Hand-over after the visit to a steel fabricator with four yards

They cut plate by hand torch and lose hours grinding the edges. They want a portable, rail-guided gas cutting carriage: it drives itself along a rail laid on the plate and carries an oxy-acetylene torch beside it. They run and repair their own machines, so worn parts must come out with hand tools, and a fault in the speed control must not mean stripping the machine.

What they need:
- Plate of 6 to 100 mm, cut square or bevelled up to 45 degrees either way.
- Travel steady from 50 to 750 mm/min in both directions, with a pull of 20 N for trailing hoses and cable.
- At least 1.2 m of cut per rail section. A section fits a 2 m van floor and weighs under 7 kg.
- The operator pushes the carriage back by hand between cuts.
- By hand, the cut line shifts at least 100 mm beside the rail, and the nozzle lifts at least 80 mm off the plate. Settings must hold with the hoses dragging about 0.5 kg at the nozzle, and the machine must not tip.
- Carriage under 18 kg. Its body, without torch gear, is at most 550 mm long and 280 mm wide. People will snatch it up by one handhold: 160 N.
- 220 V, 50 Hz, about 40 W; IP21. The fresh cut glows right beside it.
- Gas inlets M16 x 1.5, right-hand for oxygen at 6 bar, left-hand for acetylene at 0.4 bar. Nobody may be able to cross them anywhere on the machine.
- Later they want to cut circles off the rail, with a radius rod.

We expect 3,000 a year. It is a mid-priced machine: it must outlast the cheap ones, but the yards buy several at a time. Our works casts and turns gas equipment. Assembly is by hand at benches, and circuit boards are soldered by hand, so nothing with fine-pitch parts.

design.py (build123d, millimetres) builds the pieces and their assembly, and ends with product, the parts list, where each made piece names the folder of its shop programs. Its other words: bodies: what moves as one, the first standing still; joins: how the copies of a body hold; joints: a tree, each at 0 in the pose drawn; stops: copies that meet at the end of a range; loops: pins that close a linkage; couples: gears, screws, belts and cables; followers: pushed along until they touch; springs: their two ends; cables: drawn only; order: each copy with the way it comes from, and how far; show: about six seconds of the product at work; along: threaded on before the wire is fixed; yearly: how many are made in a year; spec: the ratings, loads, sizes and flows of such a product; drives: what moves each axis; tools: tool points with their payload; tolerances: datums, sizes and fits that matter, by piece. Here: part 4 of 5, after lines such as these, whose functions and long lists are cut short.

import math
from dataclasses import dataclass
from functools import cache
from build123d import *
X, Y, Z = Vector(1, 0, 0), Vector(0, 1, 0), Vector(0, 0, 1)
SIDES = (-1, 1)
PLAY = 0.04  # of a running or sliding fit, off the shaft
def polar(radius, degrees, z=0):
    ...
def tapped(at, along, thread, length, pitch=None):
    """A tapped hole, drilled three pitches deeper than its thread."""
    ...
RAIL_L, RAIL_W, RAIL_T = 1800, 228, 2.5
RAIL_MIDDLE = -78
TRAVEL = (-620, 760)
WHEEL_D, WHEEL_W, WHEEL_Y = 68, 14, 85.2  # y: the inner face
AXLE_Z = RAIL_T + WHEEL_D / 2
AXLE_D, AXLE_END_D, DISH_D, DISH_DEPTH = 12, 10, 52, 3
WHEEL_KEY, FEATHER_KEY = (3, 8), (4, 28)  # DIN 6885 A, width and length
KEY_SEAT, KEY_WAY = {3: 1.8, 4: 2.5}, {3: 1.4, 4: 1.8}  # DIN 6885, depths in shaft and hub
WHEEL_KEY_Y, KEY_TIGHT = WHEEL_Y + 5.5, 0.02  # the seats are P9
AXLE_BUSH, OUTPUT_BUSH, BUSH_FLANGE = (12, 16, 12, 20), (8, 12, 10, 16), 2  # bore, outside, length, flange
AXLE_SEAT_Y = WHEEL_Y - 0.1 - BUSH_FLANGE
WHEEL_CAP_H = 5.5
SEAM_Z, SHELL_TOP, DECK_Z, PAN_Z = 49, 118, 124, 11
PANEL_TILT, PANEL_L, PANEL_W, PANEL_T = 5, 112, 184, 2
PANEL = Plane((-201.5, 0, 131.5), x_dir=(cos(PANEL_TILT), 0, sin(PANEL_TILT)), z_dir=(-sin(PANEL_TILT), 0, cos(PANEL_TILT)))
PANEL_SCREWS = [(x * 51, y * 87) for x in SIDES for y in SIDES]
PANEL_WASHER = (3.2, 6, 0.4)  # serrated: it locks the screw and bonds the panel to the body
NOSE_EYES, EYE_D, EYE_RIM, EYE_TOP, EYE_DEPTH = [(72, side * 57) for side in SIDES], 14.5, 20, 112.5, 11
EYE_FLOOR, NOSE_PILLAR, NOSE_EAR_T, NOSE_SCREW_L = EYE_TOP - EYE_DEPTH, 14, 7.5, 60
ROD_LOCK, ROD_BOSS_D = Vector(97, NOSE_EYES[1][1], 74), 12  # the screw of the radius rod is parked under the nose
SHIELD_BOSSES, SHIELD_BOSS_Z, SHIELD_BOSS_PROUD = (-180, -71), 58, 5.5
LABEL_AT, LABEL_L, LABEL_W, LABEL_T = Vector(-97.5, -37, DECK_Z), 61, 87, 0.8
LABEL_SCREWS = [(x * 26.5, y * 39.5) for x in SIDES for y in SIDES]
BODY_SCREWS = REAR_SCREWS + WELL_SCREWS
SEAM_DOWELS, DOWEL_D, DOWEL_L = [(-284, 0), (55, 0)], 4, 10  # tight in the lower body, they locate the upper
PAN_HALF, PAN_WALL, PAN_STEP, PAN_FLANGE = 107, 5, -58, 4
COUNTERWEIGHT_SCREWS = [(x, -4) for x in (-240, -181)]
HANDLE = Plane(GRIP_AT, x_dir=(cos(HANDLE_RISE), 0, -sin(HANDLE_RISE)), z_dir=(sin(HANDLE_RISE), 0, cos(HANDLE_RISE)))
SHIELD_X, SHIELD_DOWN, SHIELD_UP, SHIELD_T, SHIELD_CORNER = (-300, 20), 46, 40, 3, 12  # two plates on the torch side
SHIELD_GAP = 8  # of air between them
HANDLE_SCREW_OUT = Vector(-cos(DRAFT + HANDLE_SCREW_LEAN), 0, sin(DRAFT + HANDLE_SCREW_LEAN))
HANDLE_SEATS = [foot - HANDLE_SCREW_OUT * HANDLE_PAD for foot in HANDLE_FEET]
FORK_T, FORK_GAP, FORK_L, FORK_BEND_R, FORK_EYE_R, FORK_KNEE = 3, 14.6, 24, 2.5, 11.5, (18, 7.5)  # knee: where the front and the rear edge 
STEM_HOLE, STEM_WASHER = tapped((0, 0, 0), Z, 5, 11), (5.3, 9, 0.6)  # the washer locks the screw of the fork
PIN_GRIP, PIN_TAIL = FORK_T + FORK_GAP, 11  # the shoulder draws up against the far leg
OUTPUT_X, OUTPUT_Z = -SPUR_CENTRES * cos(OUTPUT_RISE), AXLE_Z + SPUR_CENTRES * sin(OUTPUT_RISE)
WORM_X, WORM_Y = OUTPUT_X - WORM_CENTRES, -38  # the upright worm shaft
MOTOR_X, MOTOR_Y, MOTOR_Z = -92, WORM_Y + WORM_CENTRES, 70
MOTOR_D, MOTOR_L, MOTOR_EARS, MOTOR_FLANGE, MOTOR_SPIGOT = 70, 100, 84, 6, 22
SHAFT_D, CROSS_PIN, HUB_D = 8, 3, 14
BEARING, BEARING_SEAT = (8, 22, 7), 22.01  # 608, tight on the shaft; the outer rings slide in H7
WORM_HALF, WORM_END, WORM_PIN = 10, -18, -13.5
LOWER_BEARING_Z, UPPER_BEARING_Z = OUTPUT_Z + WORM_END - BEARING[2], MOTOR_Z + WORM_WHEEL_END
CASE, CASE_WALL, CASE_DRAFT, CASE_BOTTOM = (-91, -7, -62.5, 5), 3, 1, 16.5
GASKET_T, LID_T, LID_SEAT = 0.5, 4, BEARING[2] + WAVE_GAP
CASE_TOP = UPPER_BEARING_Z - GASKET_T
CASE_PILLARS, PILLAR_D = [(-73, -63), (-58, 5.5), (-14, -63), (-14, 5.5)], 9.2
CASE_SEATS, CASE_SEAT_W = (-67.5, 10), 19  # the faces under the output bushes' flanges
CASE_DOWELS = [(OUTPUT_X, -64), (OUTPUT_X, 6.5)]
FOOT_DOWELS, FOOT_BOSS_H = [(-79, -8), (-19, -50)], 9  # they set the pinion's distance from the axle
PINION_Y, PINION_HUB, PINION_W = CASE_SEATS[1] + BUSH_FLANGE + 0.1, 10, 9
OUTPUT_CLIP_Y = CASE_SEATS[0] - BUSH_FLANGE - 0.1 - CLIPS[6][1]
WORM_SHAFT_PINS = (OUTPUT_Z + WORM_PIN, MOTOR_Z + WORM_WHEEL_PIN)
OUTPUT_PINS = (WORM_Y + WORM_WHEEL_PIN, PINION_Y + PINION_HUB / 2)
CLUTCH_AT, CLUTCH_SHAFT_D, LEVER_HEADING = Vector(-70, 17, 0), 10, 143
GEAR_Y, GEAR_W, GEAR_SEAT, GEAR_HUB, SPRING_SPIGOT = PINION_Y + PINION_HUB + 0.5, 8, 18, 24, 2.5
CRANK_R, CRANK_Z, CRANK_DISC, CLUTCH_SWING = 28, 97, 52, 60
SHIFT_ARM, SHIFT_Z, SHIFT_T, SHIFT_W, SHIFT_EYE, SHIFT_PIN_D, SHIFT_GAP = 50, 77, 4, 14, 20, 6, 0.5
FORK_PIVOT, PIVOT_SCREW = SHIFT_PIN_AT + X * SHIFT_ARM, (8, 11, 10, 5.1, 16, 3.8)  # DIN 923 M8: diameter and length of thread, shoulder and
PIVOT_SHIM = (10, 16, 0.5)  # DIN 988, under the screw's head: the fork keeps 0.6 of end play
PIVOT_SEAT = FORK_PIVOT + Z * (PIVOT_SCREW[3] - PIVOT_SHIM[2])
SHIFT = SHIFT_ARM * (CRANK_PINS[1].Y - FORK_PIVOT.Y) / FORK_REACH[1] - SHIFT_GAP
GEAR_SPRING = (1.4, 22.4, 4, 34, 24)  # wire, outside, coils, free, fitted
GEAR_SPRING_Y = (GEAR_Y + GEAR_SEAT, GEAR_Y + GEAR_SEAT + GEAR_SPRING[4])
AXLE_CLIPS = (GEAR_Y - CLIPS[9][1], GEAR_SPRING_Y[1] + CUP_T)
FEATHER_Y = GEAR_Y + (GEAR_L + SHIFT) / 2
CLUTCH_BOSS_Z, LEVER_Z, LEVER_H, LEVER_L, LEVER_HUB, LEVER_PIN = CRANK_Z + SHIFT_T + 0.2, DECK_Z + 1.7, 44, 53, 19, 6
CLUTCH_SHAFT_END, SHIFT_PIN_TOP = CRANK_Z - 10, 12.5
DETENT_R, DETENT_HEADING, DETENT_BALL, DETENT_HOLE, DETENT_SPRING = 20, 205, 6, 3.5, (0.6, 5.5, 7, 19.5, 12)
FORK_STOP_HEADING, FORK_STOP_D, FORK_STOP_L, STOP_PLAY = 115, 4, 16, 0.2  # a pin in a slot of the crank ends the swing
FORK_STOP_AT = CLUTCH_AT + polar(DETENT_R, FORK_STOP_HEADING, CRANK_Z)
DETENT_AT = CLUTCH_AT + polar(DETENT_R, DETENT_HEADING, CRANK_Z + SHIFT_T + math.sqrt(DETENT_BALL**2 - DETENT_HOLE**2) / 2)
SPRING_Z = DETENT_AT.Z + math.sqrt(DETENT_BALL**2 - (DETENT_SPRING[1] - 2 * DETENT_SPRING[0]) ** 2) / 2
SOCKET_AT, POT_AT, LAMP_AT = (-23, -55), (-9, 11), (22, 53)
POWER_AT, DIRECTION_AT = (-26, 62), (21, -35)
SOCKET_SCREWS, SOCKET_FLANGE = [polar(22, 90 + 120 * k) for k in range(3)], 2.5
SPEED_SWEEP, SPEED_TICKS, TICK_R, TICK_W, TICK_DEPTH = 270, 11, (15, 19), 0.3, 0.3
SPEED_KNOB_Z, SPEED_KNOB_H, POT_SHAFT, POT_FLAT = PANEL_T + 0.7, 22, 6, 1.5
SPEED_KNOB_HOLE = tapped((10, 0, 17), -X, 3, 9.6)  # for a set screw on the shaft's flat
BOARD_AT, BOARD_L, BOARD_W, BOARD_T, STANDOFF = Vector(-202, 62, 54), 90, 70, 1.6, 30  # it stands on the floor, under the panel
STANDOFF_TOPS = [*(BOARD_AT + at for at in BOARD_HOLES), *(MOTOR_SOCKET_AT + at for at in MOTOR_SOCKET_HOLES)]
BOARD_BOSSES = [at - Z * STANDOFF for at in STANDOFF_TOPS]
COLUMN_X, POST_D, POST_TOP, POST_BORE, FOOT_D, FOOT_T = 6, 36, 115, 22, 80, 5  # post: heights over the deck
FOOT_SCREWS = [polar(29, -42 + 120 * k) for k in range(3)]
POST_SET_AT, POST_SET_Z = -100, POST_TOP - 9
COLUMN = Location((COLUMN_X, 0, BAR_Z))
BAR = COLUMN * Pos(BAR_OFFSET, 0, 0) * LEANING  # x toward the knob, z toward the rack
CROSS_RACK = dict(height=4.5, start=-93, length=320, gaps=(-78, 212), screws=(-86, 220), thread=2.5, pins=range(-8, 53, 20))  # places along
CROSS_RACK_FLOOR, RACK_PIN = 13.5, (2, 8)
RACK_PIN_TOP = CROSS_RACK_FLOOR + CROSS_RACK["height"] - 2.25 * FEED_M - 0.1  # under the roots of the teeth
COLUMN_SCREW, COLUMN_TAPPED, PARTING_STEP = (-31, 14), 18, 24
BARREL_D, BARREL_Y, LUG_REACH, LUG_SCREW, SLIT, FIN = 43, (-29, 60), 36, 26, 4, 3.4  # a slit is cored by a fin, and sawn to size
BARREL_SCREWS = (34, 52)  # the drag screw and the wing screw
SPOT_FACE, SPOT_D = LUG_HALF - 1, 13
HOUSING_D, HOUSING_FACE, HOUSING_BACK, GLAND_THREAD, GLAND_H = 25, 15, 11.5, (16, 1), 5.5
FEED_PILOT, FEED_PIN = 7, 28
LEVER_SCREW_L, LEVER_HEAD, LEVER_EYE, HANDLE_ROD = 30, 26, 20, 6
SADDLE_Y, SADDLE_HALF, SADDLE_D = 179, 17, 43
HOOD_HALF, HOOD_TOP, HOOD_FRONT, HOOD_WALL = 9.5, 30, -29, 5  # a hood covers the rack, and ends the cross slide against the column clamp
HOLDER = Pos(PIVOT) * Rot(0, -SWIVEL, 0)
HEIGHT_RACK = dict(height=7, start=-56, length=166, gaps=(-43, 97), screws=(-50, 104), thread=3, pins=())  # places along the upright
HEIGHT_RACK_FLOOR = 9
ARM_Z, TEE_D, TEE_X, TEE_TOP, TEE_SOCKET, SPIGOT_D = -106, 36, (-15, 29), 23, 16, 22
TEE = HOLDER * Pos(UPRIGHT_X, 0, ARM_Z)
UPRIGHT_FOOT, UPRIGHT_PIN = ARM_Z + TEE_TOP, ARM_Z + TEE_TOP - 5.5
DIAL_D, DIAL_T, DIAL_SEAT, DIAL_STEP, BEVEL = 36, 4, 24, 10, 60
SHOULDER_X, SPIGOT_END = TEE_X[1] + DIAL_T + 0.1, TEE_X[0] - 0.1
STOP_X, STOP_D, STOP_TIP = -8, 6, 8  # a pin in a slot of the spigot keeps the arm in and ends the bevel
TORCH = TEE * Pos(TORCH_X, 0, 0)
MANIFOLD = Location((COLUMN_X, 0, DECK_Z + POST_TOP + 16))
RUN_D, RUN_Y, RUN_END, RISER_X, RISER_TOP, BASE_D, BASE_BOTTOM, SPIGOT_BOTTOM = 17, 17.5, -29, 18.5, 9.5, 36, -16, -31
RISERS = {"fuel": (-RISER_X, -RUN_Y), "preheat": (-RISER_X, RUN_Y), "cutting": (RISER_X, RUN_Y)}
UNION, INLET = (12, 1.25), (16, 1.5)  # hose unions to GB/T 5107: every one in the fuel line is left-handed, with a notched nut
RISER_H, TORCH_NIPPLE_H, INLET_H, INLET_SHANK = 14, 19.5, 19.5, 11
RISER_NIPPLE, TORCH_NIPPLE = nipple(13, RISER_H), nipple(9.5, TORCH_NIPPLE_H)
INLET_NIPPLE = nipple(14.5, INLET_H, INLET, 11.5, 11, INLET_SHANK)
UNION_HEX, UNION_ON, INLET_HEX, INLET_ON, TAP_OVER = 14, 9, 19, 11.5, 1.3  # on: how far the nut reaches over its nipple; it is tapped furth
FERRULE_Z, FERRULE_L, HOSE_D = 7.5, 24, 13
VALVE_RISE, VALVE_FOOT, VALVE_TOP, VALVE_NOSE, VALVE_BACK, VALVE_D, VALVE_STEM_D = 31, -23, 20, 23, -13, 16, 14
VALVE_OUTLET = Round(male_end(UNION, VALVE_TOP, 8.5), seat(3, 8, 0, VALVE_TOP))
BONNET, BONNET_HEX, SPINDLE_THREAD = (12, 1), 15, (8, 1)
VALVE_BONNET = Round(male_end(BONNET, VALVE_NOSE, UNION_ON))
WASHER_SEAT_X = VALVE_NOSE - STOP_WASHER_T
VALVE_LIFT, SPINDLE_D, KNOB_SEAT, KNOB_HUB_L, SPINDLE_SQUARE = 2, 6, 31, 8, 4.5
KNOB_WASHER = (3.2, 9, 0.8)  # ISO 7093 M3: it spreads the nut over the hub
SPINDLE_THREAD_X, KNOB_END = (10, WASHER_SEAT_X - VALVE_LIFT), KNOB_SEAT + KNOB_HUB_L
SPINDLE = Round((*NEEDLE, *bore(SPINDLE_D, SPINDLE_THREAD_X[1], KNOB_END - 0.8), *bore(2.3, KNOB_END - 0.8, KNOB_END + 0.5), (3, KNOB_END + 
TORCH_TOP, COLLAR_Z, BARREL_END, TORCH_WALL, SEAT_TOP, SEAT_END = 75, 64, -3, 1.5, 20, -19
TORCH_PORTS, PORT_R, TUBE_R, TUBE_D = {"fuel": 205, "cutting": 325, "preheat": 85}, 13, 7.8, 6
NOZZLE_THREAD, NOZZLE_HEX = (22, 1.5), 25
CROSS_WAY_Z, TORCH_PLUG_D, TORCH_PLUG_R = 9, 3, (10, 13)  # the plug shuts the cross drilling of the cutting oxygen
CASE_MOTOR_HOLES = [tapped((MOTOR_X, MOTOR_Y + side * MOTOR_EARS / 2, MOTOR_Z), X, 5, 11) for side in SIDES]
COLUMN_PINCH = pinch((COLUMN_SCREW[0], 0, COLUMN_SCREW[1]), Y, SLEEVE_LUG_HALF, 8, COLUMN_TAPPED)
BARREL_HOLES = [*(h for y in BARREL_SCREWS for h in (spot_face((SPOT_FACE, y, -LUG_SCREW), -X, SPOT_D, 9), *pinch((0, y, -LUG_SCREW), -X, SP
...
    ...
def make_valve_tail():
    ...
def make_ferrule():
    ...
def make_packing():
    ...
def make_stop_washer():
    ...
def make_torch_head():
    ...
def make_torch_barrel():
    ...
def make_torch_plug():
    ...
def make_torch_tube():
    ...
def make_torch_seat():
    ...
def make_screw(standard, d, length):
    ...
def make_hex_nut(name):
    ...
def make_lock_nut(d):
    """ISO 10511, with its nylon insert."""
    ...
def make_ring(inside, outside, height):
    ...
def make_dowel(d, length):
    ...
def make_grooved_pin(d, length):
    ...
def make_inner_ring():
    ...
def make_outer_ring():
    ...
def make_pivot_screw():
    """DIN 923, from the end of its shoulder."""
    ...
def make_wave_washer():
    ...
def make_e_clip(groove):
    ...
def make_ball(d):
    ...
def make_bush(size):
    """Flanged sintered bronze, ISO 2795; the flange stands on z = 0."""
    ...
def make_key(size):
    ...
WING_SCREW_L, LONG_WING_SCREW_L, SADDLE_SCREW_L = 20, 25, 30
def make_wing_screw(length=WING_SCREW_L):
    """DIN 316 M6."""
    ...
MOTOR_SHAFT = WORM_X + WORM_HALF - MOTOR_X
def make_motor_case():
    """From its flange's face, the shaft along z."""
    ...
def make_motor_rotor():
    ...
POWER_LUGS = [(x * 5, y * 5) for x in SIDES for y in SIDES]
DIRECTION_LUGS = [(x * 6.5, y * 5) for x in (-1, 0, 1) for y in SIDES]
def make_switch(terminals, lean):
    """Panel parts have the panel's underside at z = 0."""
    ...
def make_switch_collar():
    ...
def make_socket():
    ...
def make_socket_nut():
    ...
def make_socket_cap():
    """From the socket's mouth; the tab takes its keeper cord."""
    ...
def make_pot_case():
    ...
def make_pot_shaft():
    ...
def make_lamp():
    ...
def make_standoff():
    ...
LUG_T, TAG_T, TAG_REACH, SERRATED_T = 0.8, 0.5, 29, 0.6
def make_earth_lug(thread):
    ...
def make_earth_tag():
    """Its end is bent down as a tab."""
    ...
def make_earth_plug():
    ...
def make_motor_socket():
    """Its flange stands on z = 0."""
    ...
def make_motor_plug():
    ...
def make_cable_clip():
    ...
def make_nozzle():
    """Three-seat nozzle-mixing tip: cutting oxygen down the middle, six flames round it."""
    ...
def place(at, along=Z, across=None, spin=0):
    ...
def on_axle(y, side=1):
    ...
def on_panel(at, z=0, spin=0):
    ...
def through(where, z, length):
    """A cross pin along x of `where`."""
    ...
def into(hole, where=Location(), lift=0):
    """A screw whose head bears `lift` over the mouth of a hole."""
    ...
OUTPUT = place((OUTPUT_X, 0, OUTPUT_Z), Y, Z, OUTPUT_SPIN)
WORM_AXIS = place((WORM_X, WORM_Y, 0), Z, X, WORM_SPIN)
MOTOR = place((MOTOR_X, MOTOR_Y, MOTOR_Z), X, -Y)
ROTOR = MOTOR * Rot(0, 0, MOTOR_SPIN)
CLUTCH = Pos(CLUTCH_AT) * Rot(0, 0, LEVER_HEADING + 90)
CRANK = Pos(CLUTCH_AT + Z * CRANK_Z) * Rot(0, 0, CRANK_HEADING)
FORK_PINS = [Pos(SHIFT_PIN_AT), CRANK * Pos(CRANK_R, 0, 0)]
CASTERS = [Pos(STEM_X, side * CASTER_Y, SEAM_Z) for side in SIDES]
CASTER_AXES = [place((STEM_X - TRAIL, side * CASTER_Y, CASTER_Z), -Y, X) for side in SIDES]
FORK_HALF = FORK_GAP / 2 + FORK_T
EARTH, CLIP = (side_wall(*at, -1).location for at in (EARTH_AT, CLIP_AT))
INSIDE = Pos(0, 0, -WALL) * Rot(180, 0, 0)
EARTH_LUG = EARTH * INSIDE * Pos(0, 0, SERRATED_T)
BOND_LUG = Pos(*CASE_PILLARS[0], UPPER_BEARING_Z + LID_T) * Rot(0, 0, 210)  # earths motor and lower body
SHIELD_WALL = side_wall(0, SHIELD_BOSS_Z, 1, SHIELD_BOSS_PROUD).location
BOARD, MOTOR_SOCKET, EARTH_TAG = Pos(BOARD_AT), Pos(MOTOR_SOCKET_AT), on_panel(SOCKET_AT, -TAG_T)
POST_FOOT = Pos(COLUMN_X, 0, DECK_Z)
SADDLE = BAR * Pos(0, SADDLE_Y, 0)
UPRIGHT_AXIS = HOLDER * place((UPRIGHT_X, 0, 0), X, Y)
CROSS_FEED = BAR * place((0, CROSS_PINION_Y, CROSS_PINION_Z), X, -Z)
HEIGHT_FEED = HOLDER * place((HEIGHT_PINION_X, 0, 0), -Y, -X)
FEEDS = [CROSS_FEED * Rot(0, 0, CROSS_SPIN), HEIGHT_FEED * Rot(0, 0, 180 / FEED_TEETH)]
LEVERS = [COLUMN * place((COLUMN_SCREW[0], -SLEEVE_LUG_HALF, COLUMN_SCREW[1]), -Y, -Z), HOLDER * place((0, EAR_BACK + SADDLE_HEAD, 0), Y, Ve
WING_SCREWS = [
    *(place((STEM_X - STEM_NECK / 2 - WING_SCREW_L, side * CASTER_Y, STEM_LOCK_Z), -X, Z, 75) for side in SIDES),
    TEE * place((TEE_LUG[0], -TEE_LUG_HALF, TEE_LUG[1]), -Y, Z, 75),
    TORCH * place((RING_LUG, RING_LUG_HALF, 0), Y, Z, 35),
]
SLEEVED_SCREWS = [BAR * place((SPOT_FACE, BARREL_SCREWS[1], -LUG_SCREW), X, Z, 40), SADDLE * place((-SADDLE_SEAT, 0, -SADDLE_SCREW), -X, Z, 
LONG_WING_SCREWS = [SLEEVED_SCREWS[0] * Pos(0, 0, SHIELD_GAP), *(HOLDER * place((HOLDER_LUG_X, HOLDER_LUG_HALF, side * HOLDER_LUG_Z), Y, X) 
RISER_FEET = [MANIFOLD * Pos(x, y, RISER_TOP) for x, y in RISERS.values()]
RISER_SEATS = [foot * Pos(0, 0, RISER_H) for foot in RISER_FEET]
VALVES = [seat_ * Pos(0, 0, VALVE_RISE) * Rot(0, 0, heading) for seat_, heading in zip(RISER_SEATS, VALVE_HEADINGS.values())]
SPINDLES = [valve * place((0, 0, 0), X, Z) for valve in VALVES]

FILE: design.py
TORCH_FEET = [TORCH * Pos(polar(PORT_R, TORCH_PORTS[gas], TORCH_TOP)) for gas in RISERS]
HOSE_SEATS = [*(valve * Pos(0, 0, VALVE_TOP) for valve in VALVES), *(foot * Pos(0, 0, TORCH_NIPPLE_H) for foot in TORCH_FEET)]
UNIONS = [*RISER_SEATS, *HOSE_SEATS]  # every third, from the first, is in the fuel line
INLET_FEET = [MANIFOLD * place((RUN_END, side * RUN_Y, 0), -X, Z) for side in SIDES]
INLET_SEATS = [foot * Pos(0, 0, INLET_H) for foot in INLET_FEET]

if __name__ == "__main__":
    wheel, cap, fork, stem, roller, axle_pin = make_drive_wheel(), make_wheel_cap(), make_caster_fork(), make_caster_stem(), make_caster_wheel(), make_caster_pin()
    worm, worm_wheel, spacer, standoff, collar = make_worm(), make_worm_wheel(), make_spacer(), make_standoff(), make_switch_collar()
    pinion, gland, lever_screw, shield, fork_pin = make_feed_pinion(), make_pinion_bush(), make_lever_screw(), make_heat_shield(), make_fork_pin()
    valve_body, valve_tail, spindle, packing, valve_knob = make_valve_body(), make_valve_tail(), make_spindle(), make_packing(), make_valve_knob()
    riser, torch_nipple, nut, hose_tail, ferrule, inlet_tail, tube = make_riser_nipple(), make_torch_nipple(), make_union_nut(), make_hose_tail(), make_ferrule(), make_inlet_tail(), make_torch_tube()
    fuel_nut, gland_nut, stop_washer = make_fuel_union_nut(), make_gland_nut(), make_stop_washer()
    wheel_faces = [on_axle(side * WHEEL_Y, side) for side in SIDES]
    cross_rack_holes = rack_holes(CROSS_RACK, CROSS_RACK_FLOOR, Y)[0]
    bearings = [WORM_AXIS * Pos(0, 0, z) for z in (LOWER_BEARING_Z, UPPER_BEARING_Z)]
    cross_pins = [through(ROTOR, MOTOR_SHAFT - WORM_HALF + WORM_PIN, HUB_D), *(through(WORM_AXIS, z, HUB_D) for z in WORM_SHAFT_PINS), *(through(OUTPUT, z, HUB_D) for z in OUTPUT_PINS)]
    cross_pins += [through(CLUTCH, LEVER_Z + LEVER_PIN, HUB_D), *(through(feed, FEED_PIN, HUB_D) for feed in FEEDS)]
    assembly = Compound(children=[
        Location((RAIL_MIDDLE, 0, 0)) * make_rail(),  # Rail-1
        Location() * make_lower_body(),  # Lower body-1
        Location() * make_counterweight(),  # Counterweight-1
        *[place((x, y, PAN_Z), -Z) * make_screw("ISO7380", 4, 16) for x, y in COUNTERWEIGHT_SCREWS],  # Counterweight screw
        Location() * make_upper_body(),  # Upper body-1
        *[place((x, y, SEAM_Z - PAN_FLANGE), -Z) * make_screw("ISO7045", 4, 16) for x, y in BODY_SCREWS],  # Body screw
        *[Pos(x, y, EYE_FLOOR) * make_screw("ISO4762", 5, NOSE_SCREW_L) for x, y in NOSE_EYES],  # Nose screw
        *[Pos(x, y, z - DOWEL_L / 2) * make_dowel(DOWEL_D, DOWEL_L) for places, z in ((SEAM_DOWELS, SEAM_Z), (FOOT_DOWELS, CASE_BOTTOM)) for x, y in places],  # Locating dowel
        HANDLE.location * make_handle(),  # Handle-1
        *[place(at, -HANDLE_SCREW_OUT) * make_screw("ISO4762", 5, 16) for at in HANDLE_SEATS],  # Handle screw
        *[where * spacer for where in (*(SHIELD_WALL * Pos(-x, 0, SHIELD_T) for x in SHIELD_BOSSES), *SLEEVED_SCREWS)],  # Spacer
        *[SHIELD_WALL * Pos(0, 0, z) * shield for z in (0, SHIELD_T + SHIELD_GAP)],  # Heat shield
        *[SHIELD_WALL * Pos(-x, 0, SHIELD_GAP + 2 * SHIELD_T) * make_screw("ISO7380", 6, 25) for x in SHIELD_BOSSES],  # Shield screw
        place(ROD_LOCK, -Z) * make_screw("ISO4762", 6, 12),  # Rod lock screw-1
        Location(LABEL_AT) * make_data_plate(),  # Data plate-1
        *[Pos(LABEL_AT + (x, y, LABEL_T)) * make_screw("ISO7045", 2.5, 4) for x, y in LABEL_SCREWS],  # Plate screw
        on_axle(0) * make_axle(),  # Axle-1
        *[on_axle(side * AXLE_SEAT_Y, side) * make_bush(AXLE_BUSH) for side in SIDES],  # Axle bush
        *[face * wheel for face in wheel_faces],  # Drive wheel
        *[place((0, side * WHEEL_KEY_Y, AXLE_Z + AXLE_END_D / 2 - KEY_SEAT[3]), Z, Y) * make_key(WHEEL_KEY) for side in SIDES],  # Wheel key
        *[face * Pos(0, 0, WHEEL_W - DISH_DEPTH) * cap for face in wheel_faces],  # Wheel cap
        *[face * Pos(0, 0, WHEEL_W - DISH_DEPTH + WHEEL_CAP_H) * make_screw("ISO10642", 4, 16) for face in wheel_faces],  # Wheel screw
        place((0, FEATHER_Y, AXLE_Z + AXLE_D / 2 - KEY_SEAT[4]), Z, Y) * make_key(FEATHER_KEY),  # Feather key-1
        on_axle(GEAR_Y) * make_sliding_gear(),  # Sliding gear-1
        on_axle(GEAR_SPRING_Y[0]) * make_spring(GEAR_SPRING),  # Gear spring-1
        on_axle(GEAR_SPRING_Y[1]) * make_spring_cup(),  # Spring cup-1
        *[on_axle(y) * Rot(0, 0, 180) * make_e_clip(9) for y in AXLE_CLIPS],  # Axle clip
        *[caster * fork for caster in CASTERS],  # Caster fork
        *[caster * stem for caster in CASTERS],  # Caster stem
        *[caster * place((0, 0, -FORK_T), -Z) * make_ring(*STEM_WASHER) for caster in CASTERS],  # Stem washer
        *[caster * place((0, 0, -FORK_T - STEM_WASHER[2]), -Z) * make_screw("ISO4762", 5, 12) for caster in CASTERS],  # Stem screw
        *[axis * roller for axis in CASTER_AXES],  # Caster wheel
        *[axis * Pos(0, 0, FORK_HALF) * Rot(0, 0, -45) * axle_pin for axis in CASTER_AXES],  # Caster pin
        *[axis * place((0, 0, -FORK_HALF), -Z) * make_lock_nut(6) for axis in CASTER_AXES],  # Caster nut
        Location() * make_gearcase(),  # Gearcase-1
        Location((0, 0, CASE_TOP)) * make_gasket(),  # Gasket-1
        Location() * make_gearcase_lid(),  # Gearcase lid-1
        *[Pos(x, y, UPPER_BEARING_Z + LID_T + LUG_T * (k == 0)) * make_screw("ISO4762", 4, 12) for k, (x, y) in enumerate(CASE_PILLARS)],  # Lid screw
        BOND_LUG * make_earth_lug(4),  # Bond lug-1
        *[Pos(x, y, CASE_TOP - 6) * make_dowel(3, 10) for x, y in CASE_DOWELS],  # Lid dowel
        *[place((x, y, PAN_Z), -Z) * make_screw("ISO7380", 4, 16) for x, y in CASE_PILLARS],  # Gearcase screw
        MOTOR * make_motor_case(),  # Motor case-1
        ROTOR * make_motor_rotor(),  # Motor rotor-1
        *[into(hole, lift=MOTOR_FLANGE) * make_screw("ISO4762", 5, 16) for hole in CASE_MOTOR_HOLES],  # Motor screw
        ROTOR * Pos(0, 0, MOTOR_SHAFT - WORM_HALF) * worm,  # Worm-1
        WORM_AXIS * Pos(0, 0, OUTPUT_Z) * worm,  # Worm-2
        WORM_AXIS * Pos(0, 0, MOTOR_Z) * worm_wheel,  # Worm wheel-1
        OUTPUT * Pos(0, 0, WORM_Y) * worm_wheel,  # Worm wheel-2
        WORM_AXIS * make_worm_shaft(),  # Worm shaft-1
        *[seat_ * make_inner_ring() for seat_ in bearings],  # Inner ring
        *[seat_ * make_outer_ring() for seat_ in bearings],  # Outer ring
        Pos(WORM_X, WORM_Y, UPPER_BEARING_Z + BEARING[2]) * make_wave_washer(),  # Wave washer-1
        OUTPUT * make_output_shaft(),  # Output shaft-1
        *[place((OUTPUT_X, y, OUTPUT_Z), side * Y) * make_bush(OUTPUT_BUSH) for side, y in zip(SIDES, CASE_SEATS)],  # Output bush
        OUTPUT * Pos(0, 0, OUTPUT_CLIP_Y) * Rot(0, 0, 180) * make_e_clip(6),  # Output clip-1
        OUTPUT * Pos(0, 0, PINION_Y) * make_spur_pinion(),  # Spur pinion-1
        *[where * make_grooved_pin(CROSS_PIN, HUB_D) for where in cross_pins],  # Cross pin
        CLUTCH * make_clutch_shaft(),  # Clutch shaft-1
        CRANK * make_clutch_crank(),  # Clutch crank-1
        Pos(FORK_PIVOT) * Rot(0, 0, 180) * make_clutch_fork(),  # Clutch fork-1
        place(PIVOT_SEAT, -Z) * make_pivot_screw(),  # Fork pivot-1
        place(FORK_PIVOT, -Z) * make_ring(*PIVOT_SHIM),  # Fork shim-1
        *[where * fork_pin for where in FORK_PINS],  # Fork pin
        place(CRANK.position, -Z) * make_ring(6.4, 12, 1.6),  # Fork washer-1
        *[where * make_lock_nut(6) for where in (place(CRANK.position - Z * 1.6, -Z), *(at * Pos(0, 0, SHIFT_T) for at in FORK_PINS))],  # Fork nut
        Pos(CLUTCH_AT + Z * LEVER_Z) * Rot(0, 0, LEVER_HEADING) * make_clutch_lever(),  # Clutch lever-1
        Pos(DETENT_AT) * make_ball(DETENT_BALL),  # Detent ball-1
        Pos(DETENT_AT.X, DETENT_AT.Y, SPRING_Z) * make_spring(DETENT_SPRING),  # Detent spring-1
        Pos(FORK_STOP_AT) * make_grooved_pin(FORK_STOP_D, FORK_STOP_L),  # Fork stop-1
        PANEL.location * make_panel(),  # Panel-1
        *[on_panel(at, PANEL_T) * make_ring(*PANEL_WASHER) for at in PANEL_SCREWS],  # Panel washer
        *[on_panel(at, PANEL_T + PANEL_WASHER[2]) * make_screw("ISO7045", 3, 8) for at in PANEL_SCREWS],  # Panel screw
        on_panel(SOCKET_AT) * make_socket(),  # Mains socket-1
        *[on_panel(SOCKET_AT, PANEL_T + SOCKET_FLANGE) * Pos(at) * make_screw("ISO7045", 2.5, 6) for at in SOCKET_SCREWS],  # Socket screw
        EARTH_TAG * make_earth_tag(),  # Earth tag-1
        EARTH_TAG * make_earth_plug(),  # Earth plug-1

        on_panel(SOCKET_AT, -TAG_T - 4) * make_socket_nut(),  # Socket nut-1
        on_panel(SOCKET_AT, PANEL_T + 15, 55) * make_socket_cap(),  # Socket cap-1
        on_panel(POWER_AT) * make_switch(POWER_LUGS, -12),  # Power switch-1
        on_panel(DIRECTION_AT) * make_switch(DIRECTION_LUGS, 0),  # Direction switch-1
        *[on_panel(at, PANEL_T) * collar for at in (POWER_AT, DIRECTION_AT)],  # Switch collar
        on_panel(POT_AT) * make_pot_case(),  # Potentiometer-1
        on_panel(POT_AT) * make_pot_shaft(),  # Potentiometer shaft-1
        on_panel(POT_AT, SPEED_KNOB_Z) * make_speed_knob(),  # Speed knob-1
        on_panel(POT_AT, SPEED_KNOB_Z) * place((POT_FLAT + 8, 0, SPEED_KNOB_HOLE.at.Z), X) * make_screw("ISO4026", 3, 8),  # Knob screw-1
        on_panel(LAMP_AT) * make_lamp(),  # Lamp-1
        *[where * make_hex_nut("ISO4035 M8x0.75") for where in (on_panel(POT_AT, PANEL_T), on_panel(LAMP_AT, -4))],  # Panel nut
        BOARD * make_board(),  # Speed board-1
        *[place(at, -Z) * standoff for at in BOARD_BOSSES],  # Standoff
        *[Pos(at + Z * BOARD_T) * make_screw("ISO7045", 3, 8) for at in STANDOFF_TOPS],  # Board screw
        MOTOR_SOCKET * make_motor_socket(),  # Motor socket-1
        MOTOR_SOCKET * make_motor_plug(),  # Motor plug-1
        EARTH * make_ring(5.3, 10, 1),  # Earth washer-1
        EARTH * Pos(0, 0, 1) * make_screw("ISO7045", 5, 14),  # Earth screw-1
        EARTH * INSIDE * make_ring(5.3, 10, SERRATED_T),  # Serrated washer-1
        EARTH_LUG * make_earth_lug(5),  # Earth lug-1
        EARTH_LUG * Pos(0, 0, LUG_T) * make_hex_nut("ISO4032 M5"),  # Earth nut-1
        CLIP * make_screw("ISO7045", 3, 10),  # Clip screw-1
        CLIP * INSIDE * Rot(0, 0, 90) * make_cable_clip(),  # Cable clip-1
        CLIP * INSIDE * Pos(0, 0, 1.2) * make_hex_nut("ISO4032 M3"),  # Clip nut-1
        POST_FOOT * make_post(),  # Post-1
        *[POST_FOOT * Pos(at + Z * FOOT_T) * make_screw("ISO10642", 6, 16) for at in FOOT_SCREWS],  # Post screw
        COLUMN * make_column_clamp(),  # Column clamp-1
        BAR * place((SPOT_FACE, BARREL_SCREWS[0], -LUG_SCREW), X) * make_screw("ISO4762", 6, 16),  # Drag screw-1
        *[where * lever_screw for where in LEVERS],  # Lever screw
        LEVERS[0] * place((0, 0, LEVER_EYE), X) * make_lever_handle(),  # Lever handle-1
        LEVERS[1] * place((0, 0, LEVER_EYE), X) * make_short_lever_handle(),  # Short lever handle-1
        *[where * make_wing_screw() for where in WING_SCREWS],  # Wing screw
        *[where * make_wing_screw(LONG_WING_SCREW_L) for where in LONG_WING_SCREWS],  # Long wing screw
        SLEEVED_SCREWS[1] * Pos(0, 0, SHIELD_GAP) * make_wing_screw(SADDLE_SCREW_L),  # Saddle wing screw-1
        BAR * make_cross_bar(),  # Cross bar-1
        BAR * Pos(0, 0, CROSS_RACK_FLOOR) * make_cross_rack(),  # Cross rack-1
        *[into(hole, BAR) * make_screw("ISO10642", CROSS_RACK["thread"], 8) for hole in cross_rack_holes if hole.countersink],  # Cross rack screw
        *[BAR * Pos(0, hole.at.Y, RACK_PIN_TOP - RACK_PIN[1]) * make_grooved_pin(*RACK_PIN) for hole in cross_rack_holes if hole.reamed],  # Rack pin
        *[feed * pinion for feed in FEEDS],  # Feed pinion
        *[feed * gland for feed in (CROSS_FEED, HEIGHT_FEED)],  # Pinion bush
        FEEDS[0] * make_cross_knob(),  # Cross knob-1
        FEEDS[1] * make_height_knob(),  # Height knob-1
        SADDLE * make_saddle(),  # Saddle-1
        HOLDER * make_holder(),  # Holder-1
        UPRIGHT_AXIS * make_upright(),  # Upright-1
        UPRIGHT_AXIS * Pos(0, 0, HEIGHT_RACK_FLOOR) * make_height_rack(),  # Height rack-1
        *[into(hole, UPRIGHT_AXIS) * make_screw("ISO10642", HEIGHT_RACK["thread"], 12) for hole in rack_holes(HEIGHT_RACK, HEIGHT_RACK_FLOOR, Y)[0]],  # Height rack screw
        TEE * make_bevel_clamp(),  # Bevel clamp-1
        TEE * place((0, -12, UPRIGHT_PIN - ARM_Z), Y) * make_grooved_pin(CROSS_PIN, 24),  # Upright pin-1
        TEE * place((STOP_X, STOP_TIP, 0), Y) * make_grooved_pin(STOP_D, 10),  # Stop pin-1
        TEE * make_torch_arm(),  # Torch arm-1
        TEE * place((SHOULDER_X - DIAL_T, 0, 0), X, Z) * make_dial(),  # Dial-1
        TORCH * make_torch_head(),  # Torch head-1
        TORCH * make_torch_barrel(),  # Torch barrel-1
        *[TORCH * Pos(polar(TUBE_R, angle)) * tube for angle in TORCH_PORTS.values()],  # Torch tube
        TORCH * make_torch_seat(),  # Torch seat-1
        TORCH * place((0, 0, CROSS_WAY_Z), polar(1, TORCH_PORTS["cutting"])) * make_torch_plug(),  # Torch plug-1
        TORCH_FEET[0] * make_fuel_torch_nipple(),  # Fuel torch nipple-1
        *[foot * torch_nipple for foot in TORCH_FEET[1:]],  # Torch nipple
        TORCH * make_nozzle(),  # Nozzle-1
        TORCH * place((0, 0, SEAT_END + NOZZLE_ON), -Z) * make_nozzle_nut(),  # Nozzle nut-1
        MANIFOLD * make_distributor(),  # Distributor-1
        POST_FOOT * place(polar(POST_BORE / 2 + 6 - PLAY / 2, POST_SET_AT, POST_SET_Z), polar(1, POST_SET_AT)) * make_screw("ISO4026", 5, 6),  # Set screw-1
        INLET_FEET[0] * make_fuel_nipple(),  # Fuel nipple-1
        INLET_FEET[1] * make_oxygen_nipple(),  # Oxygen nipple-1
        INLET_SEATS[0] * Pos(0, 0, -INLET_ON) * make_fuel_nut(),  # Fuel nut-1
        INLET_SEATS[1] * Pos(0, 0, -INLET_ON) * make_oxygen_nut(),  # Oxygen nut-1
        *[seat_ * inlet_tail for seat_ in INLET_SEATS],  # Inlet tail
        RISER_FEET[0] * make_fuel_riser_nipple(),  # Fuel riser nipple-1
        *[foot * riser for foot in RISER_FEET[1:]],  # Riser nipple
        *[seat_ * valve_tail for seat_ in RISER_SEATS],  # Valve tail
        VALVES[0] * make_fuel_valve_body(),  # Fuel valve body-1
        *[valve * valve_body for valve in VALVES[1:]],  # Valve body
        *[axis * spindle for axis in SPINDLES],  # Spindle
        *[axis * Pos(0, 0, WASHER_SEAT_X) * stop_washer for axis in SPINDLES],  # Stop washer
        *[axis * Pos(0, 0, VALVE_NOSE) * packing for axis in SPINDLES],  # Packing
        *[axis * Pos(0, 0, VALVE_NOSE - UNION_ON) * gland_nut for axis in SPINDLES],  # Gland nut
        SPINDLES[0] * Pos(0, 0, KNOB_SEAT) * valve_knob,  # Fuel knob-1
        SPINDLES[1] * Pos(0, 0, KNOB_SEAT) * valve_knob,  # Preheat knob-1
        SPINDLES[2] * Pos(0, 0, KNOB_SEAT) * valve_knob,  # Cutting knob-1
        *[axis * Pos(0, 0, KNOB_END) * make_ring(*KNOB_WASHER) for axis in SPINDLES],  # Knob washer
        *[axis * Pos(0, 0, KNOB_END + KNOB_WASHER[2]) * make_lock_nut(3) for axis in SPINDLES],  # Knob nut
        *[seat_ * Pos(0, 0, -UNION_ON) * fuel_nut for seat_ in UNIONS[::3]],  # Fuel union nut
        *[seat_ * Pos(0, 0, -UNION_ON) * nut for k, seat_ in enumerate(UNIONS) if k % 3],  # Union nut
        *[seat_ * hose_tail for seat_ in HOSE_SEATS],  # Hose tail
        *[seat_ * Pos(0, 0, FERRULE_Z) * ferrule for seat_ in HOSE_SEATS],  # Ferrule
    ])


# ================================================================ product


def spot(where, *at):
    return (where * Pos(*at) if at else where).position


def heading(where, along=Z):
    return spot(where, along) - where.position


def copies(name, *numbers):
    return [f"{name}-{n}" for n in numbers]


def in_line(name, k):
    """The copy of a gas fitting at its k-th place; every third, from the first, is the fuel line's."""
    return f"{name}-{k - k // 3}" if k % 3 else f"Fuel {name.lower()}-{k // 3 + 1}"


def made(material, finish, *threads, folder=None, **more):
    return {"folder": folder, "material": material, "finish": finish, **({"threads": list(threads)} if threads else {}), **more}


def thread(male, size, z0, z1, along=Z):
    return {"male": male, "d": size[0], "pitch": size[1], "from": along * z0, "to": along * z1}


def male(shape, size, length, along=Z):
    top = shape.outside[-1][1]
    return thread(True, size, top - length, top, along)


def female(hole, where=Location()):
    return {"male": False, "d": hole.tap, "pitch": hole.pitch, "from": spot(where, hole.at), "to": spot(where, hole.at + hole.along * hole.tap_depth)}


def bought(name, finish=None, grams=None, *threads, **more):
    return {"bought": name, **({"finish": finish} if finish else {}), **({"grams": grams} if grams else {}), **({"threads": list(threads)} if threads else {}), **more}


DIE_CAST, FREE_STEEL, MILD, BRASS, FORGED = "aluminium A380", "free-cutting steel 11SMnPb30", "mild steel S235", "brass C360", "brass CW617N"
SILVER, AS_CAST = "#c9cbcf paint", "#cbcbcb aluminium"
M6, M8 = (6, 1), (8, 1.25)
MOTOR_NAME = "brushed DC motor 110 V 24 W 0.5 A 3600-4600 rpm"
SOCKET_NAME = "panel mains inlet 3-pin 250 V 5 A with nut and screw cap"
POT_NAME = "wirewound potentiometer 10k linear 3 W, 270 degrees"
VALVE_THREADS = male(VALVE_OUTLET, UNION, 8.5), male(VALVE_BONNET, BONNET, UNION_ON, X), thread(False, SPINDLE_THREAD, WASHER_SEAT_X, VALVE_NOSE - VALVE_SPINDLE_HOLES[0].tap_depth, X)

PIECES = {
    "Rail": made(MILD, "#1d1d20 paint"),
    "Upper body": made(DIE_CAST, SILVER),
    "Lower body": made(DIE_CAST, SILVER),
    "Counterweight": made(MILD, "zinc steel"),
    "Handle": made(DIE_CAST, SILVER),
    "Heat shield": made(MILD, "zinc steel"),
    "Spacer": made(FREE_STEEL, "zinc steel"),
    "Panel": made("aluminium 5052-H32", "#d6d7d5 aluminium"),
    "Data plate": made("aluminium 5052-H32", "#ececee aluminium"),
    "Speed knob": made("ABS", "black plastic"),
    "Speed board": made("FR4", "green"),
    "Axle": made("steel C45", "steel"),
    "Drive wheel": made("steel C45", "blackened steel"),
    "Wheel cap": made(FREE_STEEL, "zinc steel"),
    "Caster fork": made(MILD, "zinc steel"),
    "Caster stem": made(FREE_STEEL, "zinc steel"),
    "Caster wheel": made(FREE_STEEL, "blackened steel"),
    "Caster pin": made(FREE_STEEL, "zinc steel", thread(True, M6, -PIN_GRIP - PIN_TAIL, -PIN_GRIP - 2)),
    "Gearcase": made(DIE_CAST, "aluminium"),
    "Gearcase lid": made(DIE_CAST, "aluminium"),
    "Gasket": made("card", "#6f7f63"),  # oil-proof fibre jointing sheet
    "Worm": made("steel C45", "steel"),
    "Worm wheel": made("phosphor bronze", "bronze"),
    "Worm shaft": made("steel C45", "steel"),
    "Output shaft": made("steel C45", "steel"),
    "Spur pinion": made("steel C45", "steel"),
    "Sliding gear": made("steel C45", "steel"),
    "Clutch shaft": made(FREE_STEEL, "zinc steel", thread(True, M6, CLUTCH_SHAFT_END, CRANK_Z - 1.6)),
    "Clutch crank": made(MILD, "zinc steel"),
    "Clutch fork": made(MILD, "zinc steel"),
    "Fork pin": made("steel C45", "steel", thread(True, M6, 2, SHIFT_PIN_TOP)),
    "Clutch lever": made(DIE_CAST, "chrome"),
    "Gear spring": made("spring steel", "steel"),
    "Spring cup": made(FREE_STEEL, "steel"),
    "Detent spring": made("spring steel", "steel"),
    "Post": made(DIE_CAST, "aluminium"),
    "Column clamp": made("aluminium A356", AS_CAST, female(BARREL_HOLES[-2], IN_CLAMP), female(tapped(COLUMN_PINCH[1].at + Y * SLIT / 2, Y, 8, COLUMN_TAPPED - SLIT / 2))),
    "Cross bar": made(MILD, "chrome", inside="blackened steel"),
    "Cross rack": made(BRASS, "brass"),
    "Feed pinion": made("steel C45", "steel"),
    "Pinion bush": made(BRASS, "brass", thread(True, GLAND_THREAD, 7, HOUSING_FACE - 2)),
    "Cross knob": made(DIE_CAST, "#d8d8da aluminium"),
    "Height knob": made(DIE_CAST, AS_CAST),
    "Lever screw": made(FREE_STEEL, "chrome", thread(True, M8, -LEVER_SCREW_L, -2.5)),
    "Lever handle": made(FREE_STEEL, "chrome"),
    "Short lever handle": made(FREE_STEEL, "chrome"),
    "Saddle": made(DIE_CAST, AS_CAST),
    "Holder": made(DIE_CAST, AS_CAST, female(HOLDER_PIVOT_HOLE), female(HOLDER_PINION_HOLES[0])),
    "Upright": made(MILD, "chrome", inside="blackened steel"),
    "Height rack": made(BRASS, "brass"),
    "Bevel clamp": made(DIE_CAST, AS_CAST),
    "Torch arm": made(DIE_CAST, AS_CAST),
    "Dial": made("aluminium 6061-T6", "aluminium"),
    "Torch head": made(BRASS, "brass"),
    "Torch barrel": made("brass C260", "brass"),
    "Torch tube": made("brass CuZn37", "brass"),  # acetylene wants 65 % of copper at most
    "Torch seat": made(BRASS, "brass", thread(True, NOZZLE_THREAD, SEAT_END, SEAT_END + 12)),
    "Torch plug": made(BRASS, "brass"),
    "Torch nipple": made(BRASS, "brass", male(TORCH_NIPPLE, UNION, 9)),
    "Nozzle nut": made(BRASS, "brass", thread(False, NOZZLE_THREAD, 0, NOZZLE_ON + TAP_OVER)),
    "Distributor": made(FORGED, "brass"),
    # The union threads of the pieces named for fuel are cut left-handed
    "Fuel riser nipple": made(BRASS, "brass", male(RISER_NIPPLE, UNION, 9)),
    "Fuel valve body": made(FORGED, "brass", *VALVE_THREADS),
    "Fuel torch nipple": made(BRASS, "brass", male(TORCH_NIPPLE, UNION, 9)),
    "Fuel union nut": made(BRASS, "brass", thread(False, UNION, 0, UNION_ON + TAP_OVER)),
    "Fuel nipple": made(BRASS, "brass", male(INLET_NIPPLE, INLET, 11.5)),
    "Oxygen nipple": made(BRASS, "brass", male(INLET_NIPPLE, INLET, 11.5)),
    "Fuel nut": made(BRASS, "brass", thread(False, INLET, 0, INLET_ON + TAP_OVER)),
    "Oxygen nut": made(BRASS, "brass", thread(False, INLET, 0, INLET_ON + TAP_OVER)),
    "Inlet tail": made(BRASS, "brass"),
    "Riser nipple": made(BRASS, "brass", male(RISER_NIPPLE, UNION, 9)),
    "Valve tail": made(BRASS, "brass"),
    "Valve body": made(FORGED, "brass", *VALVE_THREADS),
    "Spindle": made("stainless steel 303", "stainless steel", thread(True, SPINDLE_THREAD, *SPINDLE_THREAD_X), male(SPINDLE, (3, 0.5), 4 + KNOB_WASHER[2])),
    "Packing": made("PTFE", "white plastic"),
    "Stop washer": made(BRASS, "brass"),
    "Gland nut": made(BRASS, "brass", thread(False, BONNET, 0, UNION_ON + TAP_OVER)),
    "Fuel knob": made("PA6-GF30", "#b5141c plastic", folder="valve_knob"),
    "Preheat knob": made("PA6-GF30", "#27449c plastic", folder="valve_knob"),
    "Cutting knob": made("PA6-GF30", "black plastic", folder="valve_knob"),
    "Union nut": made(BRASS, "brass", thread(False, UNION, 0, UNION_ON + TAP_OVER)),
    "Hose tail": made(BRASS, "brass"),
    # The screws of wheels, motor, gearcase and counterweight carry a locking patch
    "Body screw": bought("ISO7045 M4x16", "blackened steel"),
    "Nose screw": bought("ISO4762 M5x60", "blackened steel"),
    "Handle screw": bought("ISO4762 M5x16"),
    "Shield screw": bought("ISO7380 M6x25", "zinc steel"),
    "Rod lock screw": bought("ISO4762 M6x12", "blackened steel"),
    "Plate screw": bought("ISO7045 M2.5x4"),
    "Wheel screw": bought("ISO10642 M4x16", "zinc steel"),
    "Stem washer": bought("serrated lock washer 5.3x9x0.6", "blackened steel", material="steel"),
    "Stem screw": bought("ISO4762 M5x12"),
    "Lid screw": bought("ISO4762 M4x12"),
    "Gearcase screw": bought("ISO7380 M4x16"),
    "Counterweight screw": bought("ISO7380 M4x16"),
    "Motor screw": bought("ISO4762 M5x16"),
    "Panel screw": bought("ISO7045 M3x8"),
    "Socket screw": bought("ISO7045 M2.5x6", "blackened steel"),
    "Board screw": bought("ISO7045 M3x8"),
    "Earth screw": bought("ISO7045 M5x14"),
    "Clip screw": bought("ISO7045 M3x10"),
    "Post screw": bought("ISO10642 M6x16", "zinc steel"),
    "Drag screw": bought("ISO4762 M6x16", "blackened steel"),
    "Cross rack screw": bought("ISO10642 M2.5x8"),
    "Height rack screw": bought("ISO10642 M3x12"),
    "Set screw": bought("ISO4026 M5x6"),
    "Knob screw": bought("ISO4026 M3x8"),
    "Caster nut": bought("ISO7040 M6"),
    "Fork nut": bought("ISO7040 M6"),
    "Panel nut": bought("ISO4035 M8x0.75"),
    "Earth nut": bought("ISO4032 M5"),
    "Clip nut": bought("ISO4032 M3"),
    "Knob nut": bought("ISO10511 M3"),
    "Wave washer": bought("wave spring washer 17x21.6x0.3, 50 N", "steel", material="spring steel", flexible=True),
    "Fork pivot": bought("shoulder screw DIN 923 M8x5", "zinc steel", 14, thread(True, M8, 0, -PIVOT_SCREW[1]), material="steel"),
    "Fork shim": bought("shim ring DIN 988 10x16x0.5", "steel", material="steel"),
    "Fork stop": bought("grooved pin ISO 8740 4x16", "steel", material="steel"),
    "Fork washer": bought("ISO7089 M6"),
    "Knob washer": bought("large washer ISO 7093 M3", "zinc steel", material="steel"),
    "Panel washer": bought("serrated lock washer DIN 6798 A 3.2", "zinc steel", material="steel"),
    "Earth washer": bought("ISO7089 M5"),
    "Lid dowel": bought("ISO2338 3x10"),
    "Locating dowel": bought("ISO2338 4x10"),
    "Rack pin": bought("grooved pin ISO 8740 2x8", "steel", material="steel"),
    "Cross pin": bought("grooved pin ISO 8740 3x14", "steel", material="steel"),
    "Upright pin": bought("grooved pin ISO 8740 3x24", "steel", material="steel"),
    "Stop pin": bought("grooved pin ISO 8740 6x10", "steel", material="steel"),
    "Axle clip": bought("DIN6799 9"),
    "Output clip": bought("DIN6799 6"),
    "Detent ball": bought("BALL 6"),
    "Inner ring": bought("BEARING 608"),
    "Outer ring": bought("BEARING 608"),
    "Wing screw": bought("wing screw DIN 316 M6x20", "zinc steel", 11, thread(True, M6, 0, -WING_SCREW_L), material="steel"),
    "Long wing screw": bought("wing screw DIN 316 M6x25", "zinc steel", 12, thread(True, M6, 0, -LONG_WING_SCREW_L), material="steel"),
    "Saddle wing screw": bought("wing screw DIN 316 M6x30", "zinc steel", 13, thread(True, M6, 0, -SADDLE_SCREW_L), material="steel"),
    "Wheel key": bought("parallel key DIN 6885 A 3x3x8", "steel", material="steel"),
    "Feather key": bought("parallel key DIN 6885 A 4x4x28", "steel", material="steel"),
    "Axle bush": bought("flanged sintered bronze bush 12x16x12", "bronze", material="sintered bronze"),
    "Output bush": bought("flanged sintered bronze bush 8x12x10", "bronze", material="sintered bronze"),
    "Motor case": bought(MOTOR_NAME, "black paint", 1350, material="steel"),
    "Motor rotor": bought(MOTOR_NAME, "steel", 450, material="steel"),
    "Mains socket": bought(SOCKET_NAME, "chrome", 55, thread(True, (30, 1.5), -8, 0), thread(True, (38, 1.5), PANEL_T + 5, PANEL_T + 15)),
    "Socket nut": bought("back nut M30x1.5 of the inlet", "chrome", 10, thread(False, (30, 1.5), 0, 4)),
    "Socket cap": bought("dust cap M38x1.5 of the inlet", "black plastic", 12, thread(False, (38, 1.5), -9, 0), material="PA6"),
    "Power switch": bought("toggle switch DPST 250 V 3 A", "chrome", 22, thread(True, (12, 0.75), 0, 14)),
    "Direction switch": bought("toggle switch DPDT centre off 250 V 3 A", "chrome", 24, thread(True, (12, 0.75), 0, 14)),
    "Switch collar": bought("sealing nut M12x0.75 for toggles", "black plastic", 3, thread(False, (12, 0.75), 0, 12), material="PA6"),
    "Potentiometer": bought(POT_NAME, "steel", 18, thread(True, (8, 0.75), 0, 8)),
    "Potentiometer shaft": bought(POT_NAME, "grey plastic", 3),
    "Lamp": bought("neon indicator 220 V 0.3 W with resistor", "#8c2a24 plastic", 4, thread(True, (8, 0.75), -7, 0)),
    "Standoff": bought("nylon standoff M3x30, male and female", "white plastic", 0.9, thread(True, (3, 0.5), 0, 6), thread(False, (3, 0.5), -STANDOFF, 8 - STANDOFF), material="PA6"),
    "Ferrule": bought("drawn brass ferrule for 13 mm welding hose", "brass", material="brass C260"),
    "Earth lug": bought("ring terminal M5 for 1 mm2", "tin", 1, material="copper"),
    "Bond lug": bought("ring terminal M4 for 1 mm2", "tin", 0.8, material="copper"),
    "Earth tag": bought("earth tag M30 with a 4.8 tab", "brass", material="brass C260"),
    "Earth plug": bought("insulated 4.8 push-on terminal for 1 mm2", "#d9c83a plastic", 0.6),
    "Motor socket": bought("keyed 3-pole socket with flange, 4.2 pitch, 250 V 6 A", "white plastic", 3),
    "Motor plug": bought("keyed 3-pole plug, 4.2 pitch, 250 V 6 A", "white plastic", 2),
    "Serrated washer": bought("serrated lock washer DIN 6798 A 5.3", "zinc steel", material="steel"),
    "Cable clip": bought("nylon P-clip 6.5", "white plastic", 0.5, material="PA6"),
    "Nozzle": bought("three-seat cutting nozzle no. 2, 1.4 mm", "copper", material="copper"),
}
for name, piece in PIECES.items():
    if "folder" in piece:
        piece["folder"] = piece["folder"] or name.lower().replace(" ", "_")

GASES = ("Fuel", "Preheat", "Cutting")
TORCH_NIPPLES = [in_line("Torch nipple", k) for k in range(3)]
TORCH_BRAZED = ["Torch head-1", "Torch barrel-1", "Torch seat-1", "Torch plug-1", *copies("Torch tube", 1, 2, 3), *TORCH_NIPPLES]
BODIES = {
    "rail": ["Rail-1"],
    "carriage": [
        "Lower body-1", "Counterweight-1", *copies("Counterweight screw", 1, 2), "Upper body-1", *copies("Body screw", *range(1, 7)), *copies("Nose screw", 1, 2), "Handle-1", *copies("Handle screw", 1, 2), *copies("Spacer", 1, 2), *copies("Heat shield", 1, 2), *copies("Shield screw", 1, 2),
        "Rod lock screw-1", "Data plate-1", *copies("Plate screw", 1, 2, 3, 4), *copies("Axle bush", 1, 2), *copies("Locating dowel", 1, 2, 3, 4),
        *(c for name in ("Caster fork", "Caster stem", "Stem washer", "Stem screw", "Caster pin", "Caster nut", "Wing screw") for c in copies(name, 1, 2)),
        "Gearcase-1", "Gasket-1", "Gearcase lid-1", *copies("Lid screw", 1, 2, 3, 4), *copies("Lid dowel", 1, 2), *copies("Gearcase screw", 1, 2, 3, 4),
        "Motor case-1", *copies("Motor screw", 1, 2), *copies("Outer ring", 1, 2), "Wave washer-1", *copies("Output bush", 1, 2), "Detent spring-1", "Fork stop-1", "Fork pivot-1", "Fork shim-1",
        "Panel-1", *copies("Panel washer", 1, 2, 3, 4), *copies("Panel screw", 1, 2, 3, 4), "Mains socket-1", *copies("Socket screw", 1, 2, 3), "Socket nut-1", "Socket cap-1", "Power switch-1", "Direction switch-1", *copies("Switch collar", 1, 2),
        "Potentiometer-1", "Lamp-1", *copies("Panel nut", 1, 2), "Speed board-1", *copies("Standoff", *range(1, 7)), *copies("Board screw", *range(1, 7)), "Motor socket-1", "Motor plug-1",
        "Earth washer-1", "Earth screw-1", "Serrated washer-1", "Earth lug-1", "Earth nut-1", "Earth tag-1", "Earth plug-1", "Bond lug-1",
        "Clip screw-1", "Cable clip-1", "Clip nut-1", "Post-1", *copies("Post screw", 1, 2, 3),
        "Distributor-1", "Set screw-1", "Fuel nipple-1", "Oxygen nipple-1", "Fuel nut-1", "Oxygen nut-1", *copies("Inlet tail", 1, 2),
        *(c for name in ("Valve tail", "Stop washer", "Packing", "Gland nut", "Hose tail", "Ferrule") for c in copies(name, 1, 2, 3)),
        *(in_line(name, k) for name, count in (("Riser nipple", 3), ("Valve body", 3), ("Union nut", 6)) for k in range(count)),
    ],
    "axle": ["Axle-1", "Feather key-1", "Gear spring-1", "Spring cup-1", *(c for name in ("Drive wheel", "Wheel key", "Wheel cap", "Wheel screw", "Axle clip") for c in copies(name, 1, 2))],
    "sliding gear": ["Sliding gear-1"],
    "output shaft": ["Output shaft-1", "Worm wheel-2", "Spur pinion-1", "Output clip-1", *copies("Cross pin", 4, 5)],
    "worm shaft": ["Worm shaft-1", "Worm-2", "Worm wheel-1", *copies("Inner ring", 1, 2), *copies("Cross pin", 2, 3)],
    "rotor": ["Motor rotor-1", "Worm-1", "Cross pin-1"],
    "near caster": ["Caster wheel-1"],
    "far caster": ["Caster wheel-2"],
    "clutch": ["Clutch shaft-1", "Clutch crank-1", "Fork pin-2", "Fork washer-1", *copies("Fork nut", 1, 3), "Clutch lever-1", "Cross pin-6"],
    "fork": ["Clutch fork-1", "Fork pin-1", "Fork nut-2"],
    "detent": ["Detent ball-1"],
    "speed knob": ["Speed knob-1", "Knob screw-1", "Potentiometer shaft-1"],
    "column clamp": ["Column clamp-1", "Drag screw-1", "Spacer-3", "Long wing screw-1", "Lever screw-1", "Lever handle-1", "Pinion bush-1"],
    "cross knob": ["Feed pinion-1", "Cross knob-1", "Cross pin-7"],
    "cross bar": ["Cross bar-1", "Cross rack-1", *copies("Cross rack screw", 1, 2), *copies("Rack pin", 1, 2, 3, 4), "Saddle-1", "Spacer-4", "Saddle wing screw-1"],
    "holder": ["Holder-1", "Lever screw-2", "Short lever handle-1", "Pinion bush-2", *copies("Long wing screw", 2, 3)],
    "height knob": ["Feed pinion-2", "Height knob-1", "Cross pin-8"],
    "upright": ["Upright-1", "Height rack-1", *copies("Height rack screw", 1, 2), "Bevel clamp-1", "Upright pin-1", "Stop pin-1", "Wing screw-3"],
    "torch": ["Torch arm-1", "Dial-1", "Wing screw-4", *TORCH_BRAZED, "Nozzle-1", "Nozzle nut-1", *(in_line("Union nut", k) for k in (6, 7, 8)), *copies("Hose tail", 4, 5, 6), *copies("Ferrule", 4, 5, 6)],
    **{f"{gas.lower()} spindle": [f"Spindle-{n}", f"{gas} knob-1", f"Knob washer-{n}", f"Knob nut-{n}"] for n, gas in enumerate(GASES, 1)},
}

PINNED = ("Worm-1", "Worm-2", "Worm wheel-1", "Worm wheel-2", "Spur pinion-1", "Clutch lever-1", "Cross knob-1", "Height knob-1")
JOINS = [
    *([f"Cross pin-{n}", hub, "press"] for n, hub in enumerate(PINNED, 1)),
    *(join for n in (1, 2) for join in (
        [f"Axle bush-{n}", "Lower body-1", "press"], [f"Output bush-{n}", "Gearcase-1", "press"], [f"Lid dowel-{n}", "Gearcase-1", "press"],
        [f"Inner ring-{n}", "Worm shaft-1", "press"], [f"Wheel key-{n}", "Axle-1", "press"], [f"Axle clip-{n}", "Axle-1", "snap"],
    )),
    *(join for n in (1, 2, 3, 4) for join in ([f"Locating dowel-{n}", "Lower body-1", "press"], [f"Rack pin-{n}", "Cross bar-1", "press"])),
    ["Output clip-1", "Output shaft-1", "snap"], ["Feather key-1", "Axle-1", "press"], ["Fork stop-1", "Upper body-1", "press"],
    ["Lever handle-1", "Lever screw-1", "press"], ["Short lever handle-1", "Lever screw-2", "press"], ["Dial-1", "Torch arm-1", "press"],
    ["Motor plug-1", "Motor socket-1", "press"], ["Earth plug-1", "Earth tag-1", "press"],
    ["Upright-1", "Bevel clamp-1", "press"], ["Upright pin-1", "Bevel clamp-1", "press"], ["Stop pin-1", "Bevel clamp-1", "press"],
    ["Saddle-1", "Cross bar-1", "clamp"], ["Torch arm-1", "Torch barrel-1", "clamp"],
    # The gas parts are silver brazed by torch, not soft soldered
    *([end, "Torch barrel-1", "solder"] for end in ("Torch head-1", "Torch seat-1")), ["Torch plug-1", "Torch seat-1", "solder"],
    *([f"{gas} nipple-1", "Distributor-1", "solder"] for gas in ("Fuel", "Oxygen")),
    *(join for n in (1, 2, 3) for join in (
        [f"Torch tube-{n}", "Torch seat-1", "solder"], [f"Torch tube-{n}", "Torch head-1", "solder"], [TORCH_NIPPLES[n - 1], "Torch head-1", "solder"],
        [in_line("Riser nipple", n - 1), "Distributor-1", "solder"], [f"Valve tail-{n}", in_line("Valve body", n - 1), "solder"],
    )),
    # A ferrule is crimped onto the hose as well as onto its tail
    *([f"Ferrule-{n}", f"Hose tail-{n}", "crimp"] for n in range(1, 7)),
]

# A pinion stops at the plain end of its rack.
CROSS_RANGE, HEIGHT_RANGE = (BARREL_Y[1] - HOOD_FRONT - SADDLE_Y, 99), (-96, 43)
SWIVEL_RANGE, COLUMN_SWING, COLUMN_LIFT = (-18, 159), (-90, 90), (-24, 16)


def joint(name, kind, on, moves, where, along=Z, **more):
    return {"name": name, "type": kind, "on": on, "moves": moves, "at": where.position, "axis": heading(where, along), **more}

JOINTS = [
    joint("travel", "slide", "rail", "carriage", Pos(0, 0, RAIL_T), X, range=TRAVEL, lifts_off=True),
    joint("axle", "hinge", "carriage", "axle", on_axle(0)),
    joint("gear shift", "slide", "axle", "sliding gear", on_axle(GEAR_Y), range=(0, SHIFT)),
    joint("output shaft", "hinge", "carriage", "output shaft", OUTPUT),
    joint("worm shaft", "hinge", "carriage", "worm shaft", WORM_AXIS * Pos(0, 0, OUTPUT_Z)),
    joint("rotor", "hinge", "carriage", "rotor", MOTOR),
    *(joint(name, "hinge", "carriage", name, axis, -Z) for name, axis in zip(("near caster", "far caster"), CASTER_AXES)),
    joint("clutch", "hinge", "carriage", "clutch", CLUTCH * Pos(0, 0, DECK_Z), range=(0, CLUTCH_SWING), holds_by=["Detent ball-1", "Clutch crank-1"]),
    joint("fork", "hinge", "carriage", "fork", Pos(FORK_PIVOT), -Z),
    joint("detent", "slide", "carriage", "detent", Pos(DETENT_AT), range=(0, 1)),
    joint("speed", "hinge", "carriage", "speed knob", on_panel(POT_AT), range=(-SPEED_SWEEP / 2, SPEED_SWEEP / 2), holds_by=["Potentiometer shaft-1", "Potentiometer-1"]),
    joint("column", "turn-slide", "carriage", "column clamp", COLUMN, range={"slide": COLUMN_LIFT, "turn": COLUMN_SWING}, holds_by=["Column clamp-1", "Post-1"]),
    joint("cross slide", "slide", "column clamp", "cross bar", BAR, Y, range=CROSS_RANGE, holds_by=["Column clamp-1", "Cross bar-1"]),
    joint("cross knob", "hinge", "column clamp", "cross knob", CROSS_FEED),
    joint("swivel", "hinge", "cross bar", "holder", HOLDER, -Y, range=SWIVEL_RANGE, holds_by=["Holder-1", "Saddle-1"]),
    joint("height slide", "slide", "holder", "upright", UPRIGHT_AXIS, Y, range=HEIGHT_RANGE, holds_by=["Holder-1", "Upright-1"]),
    joint("height knob", "hinge", "holder", "height knob", HEIGHT_FEED),
    joint("bevel", "hinge", "upright", "torch", TEE, X, range=(-BEVEL, BEVEL), holds_by=["Bevel clamp-1", "Torch arm-1"]),
    *(joint(f"{gas.lower()} valve", "screw", "carriage", f"{gas.lower()} spindle", axis, pitch=SPINDLE_THREAD[1], range=(0, 360 * VALVE_LIFT)) for gas, axis in zip(GASES, SPINDLES)),
]
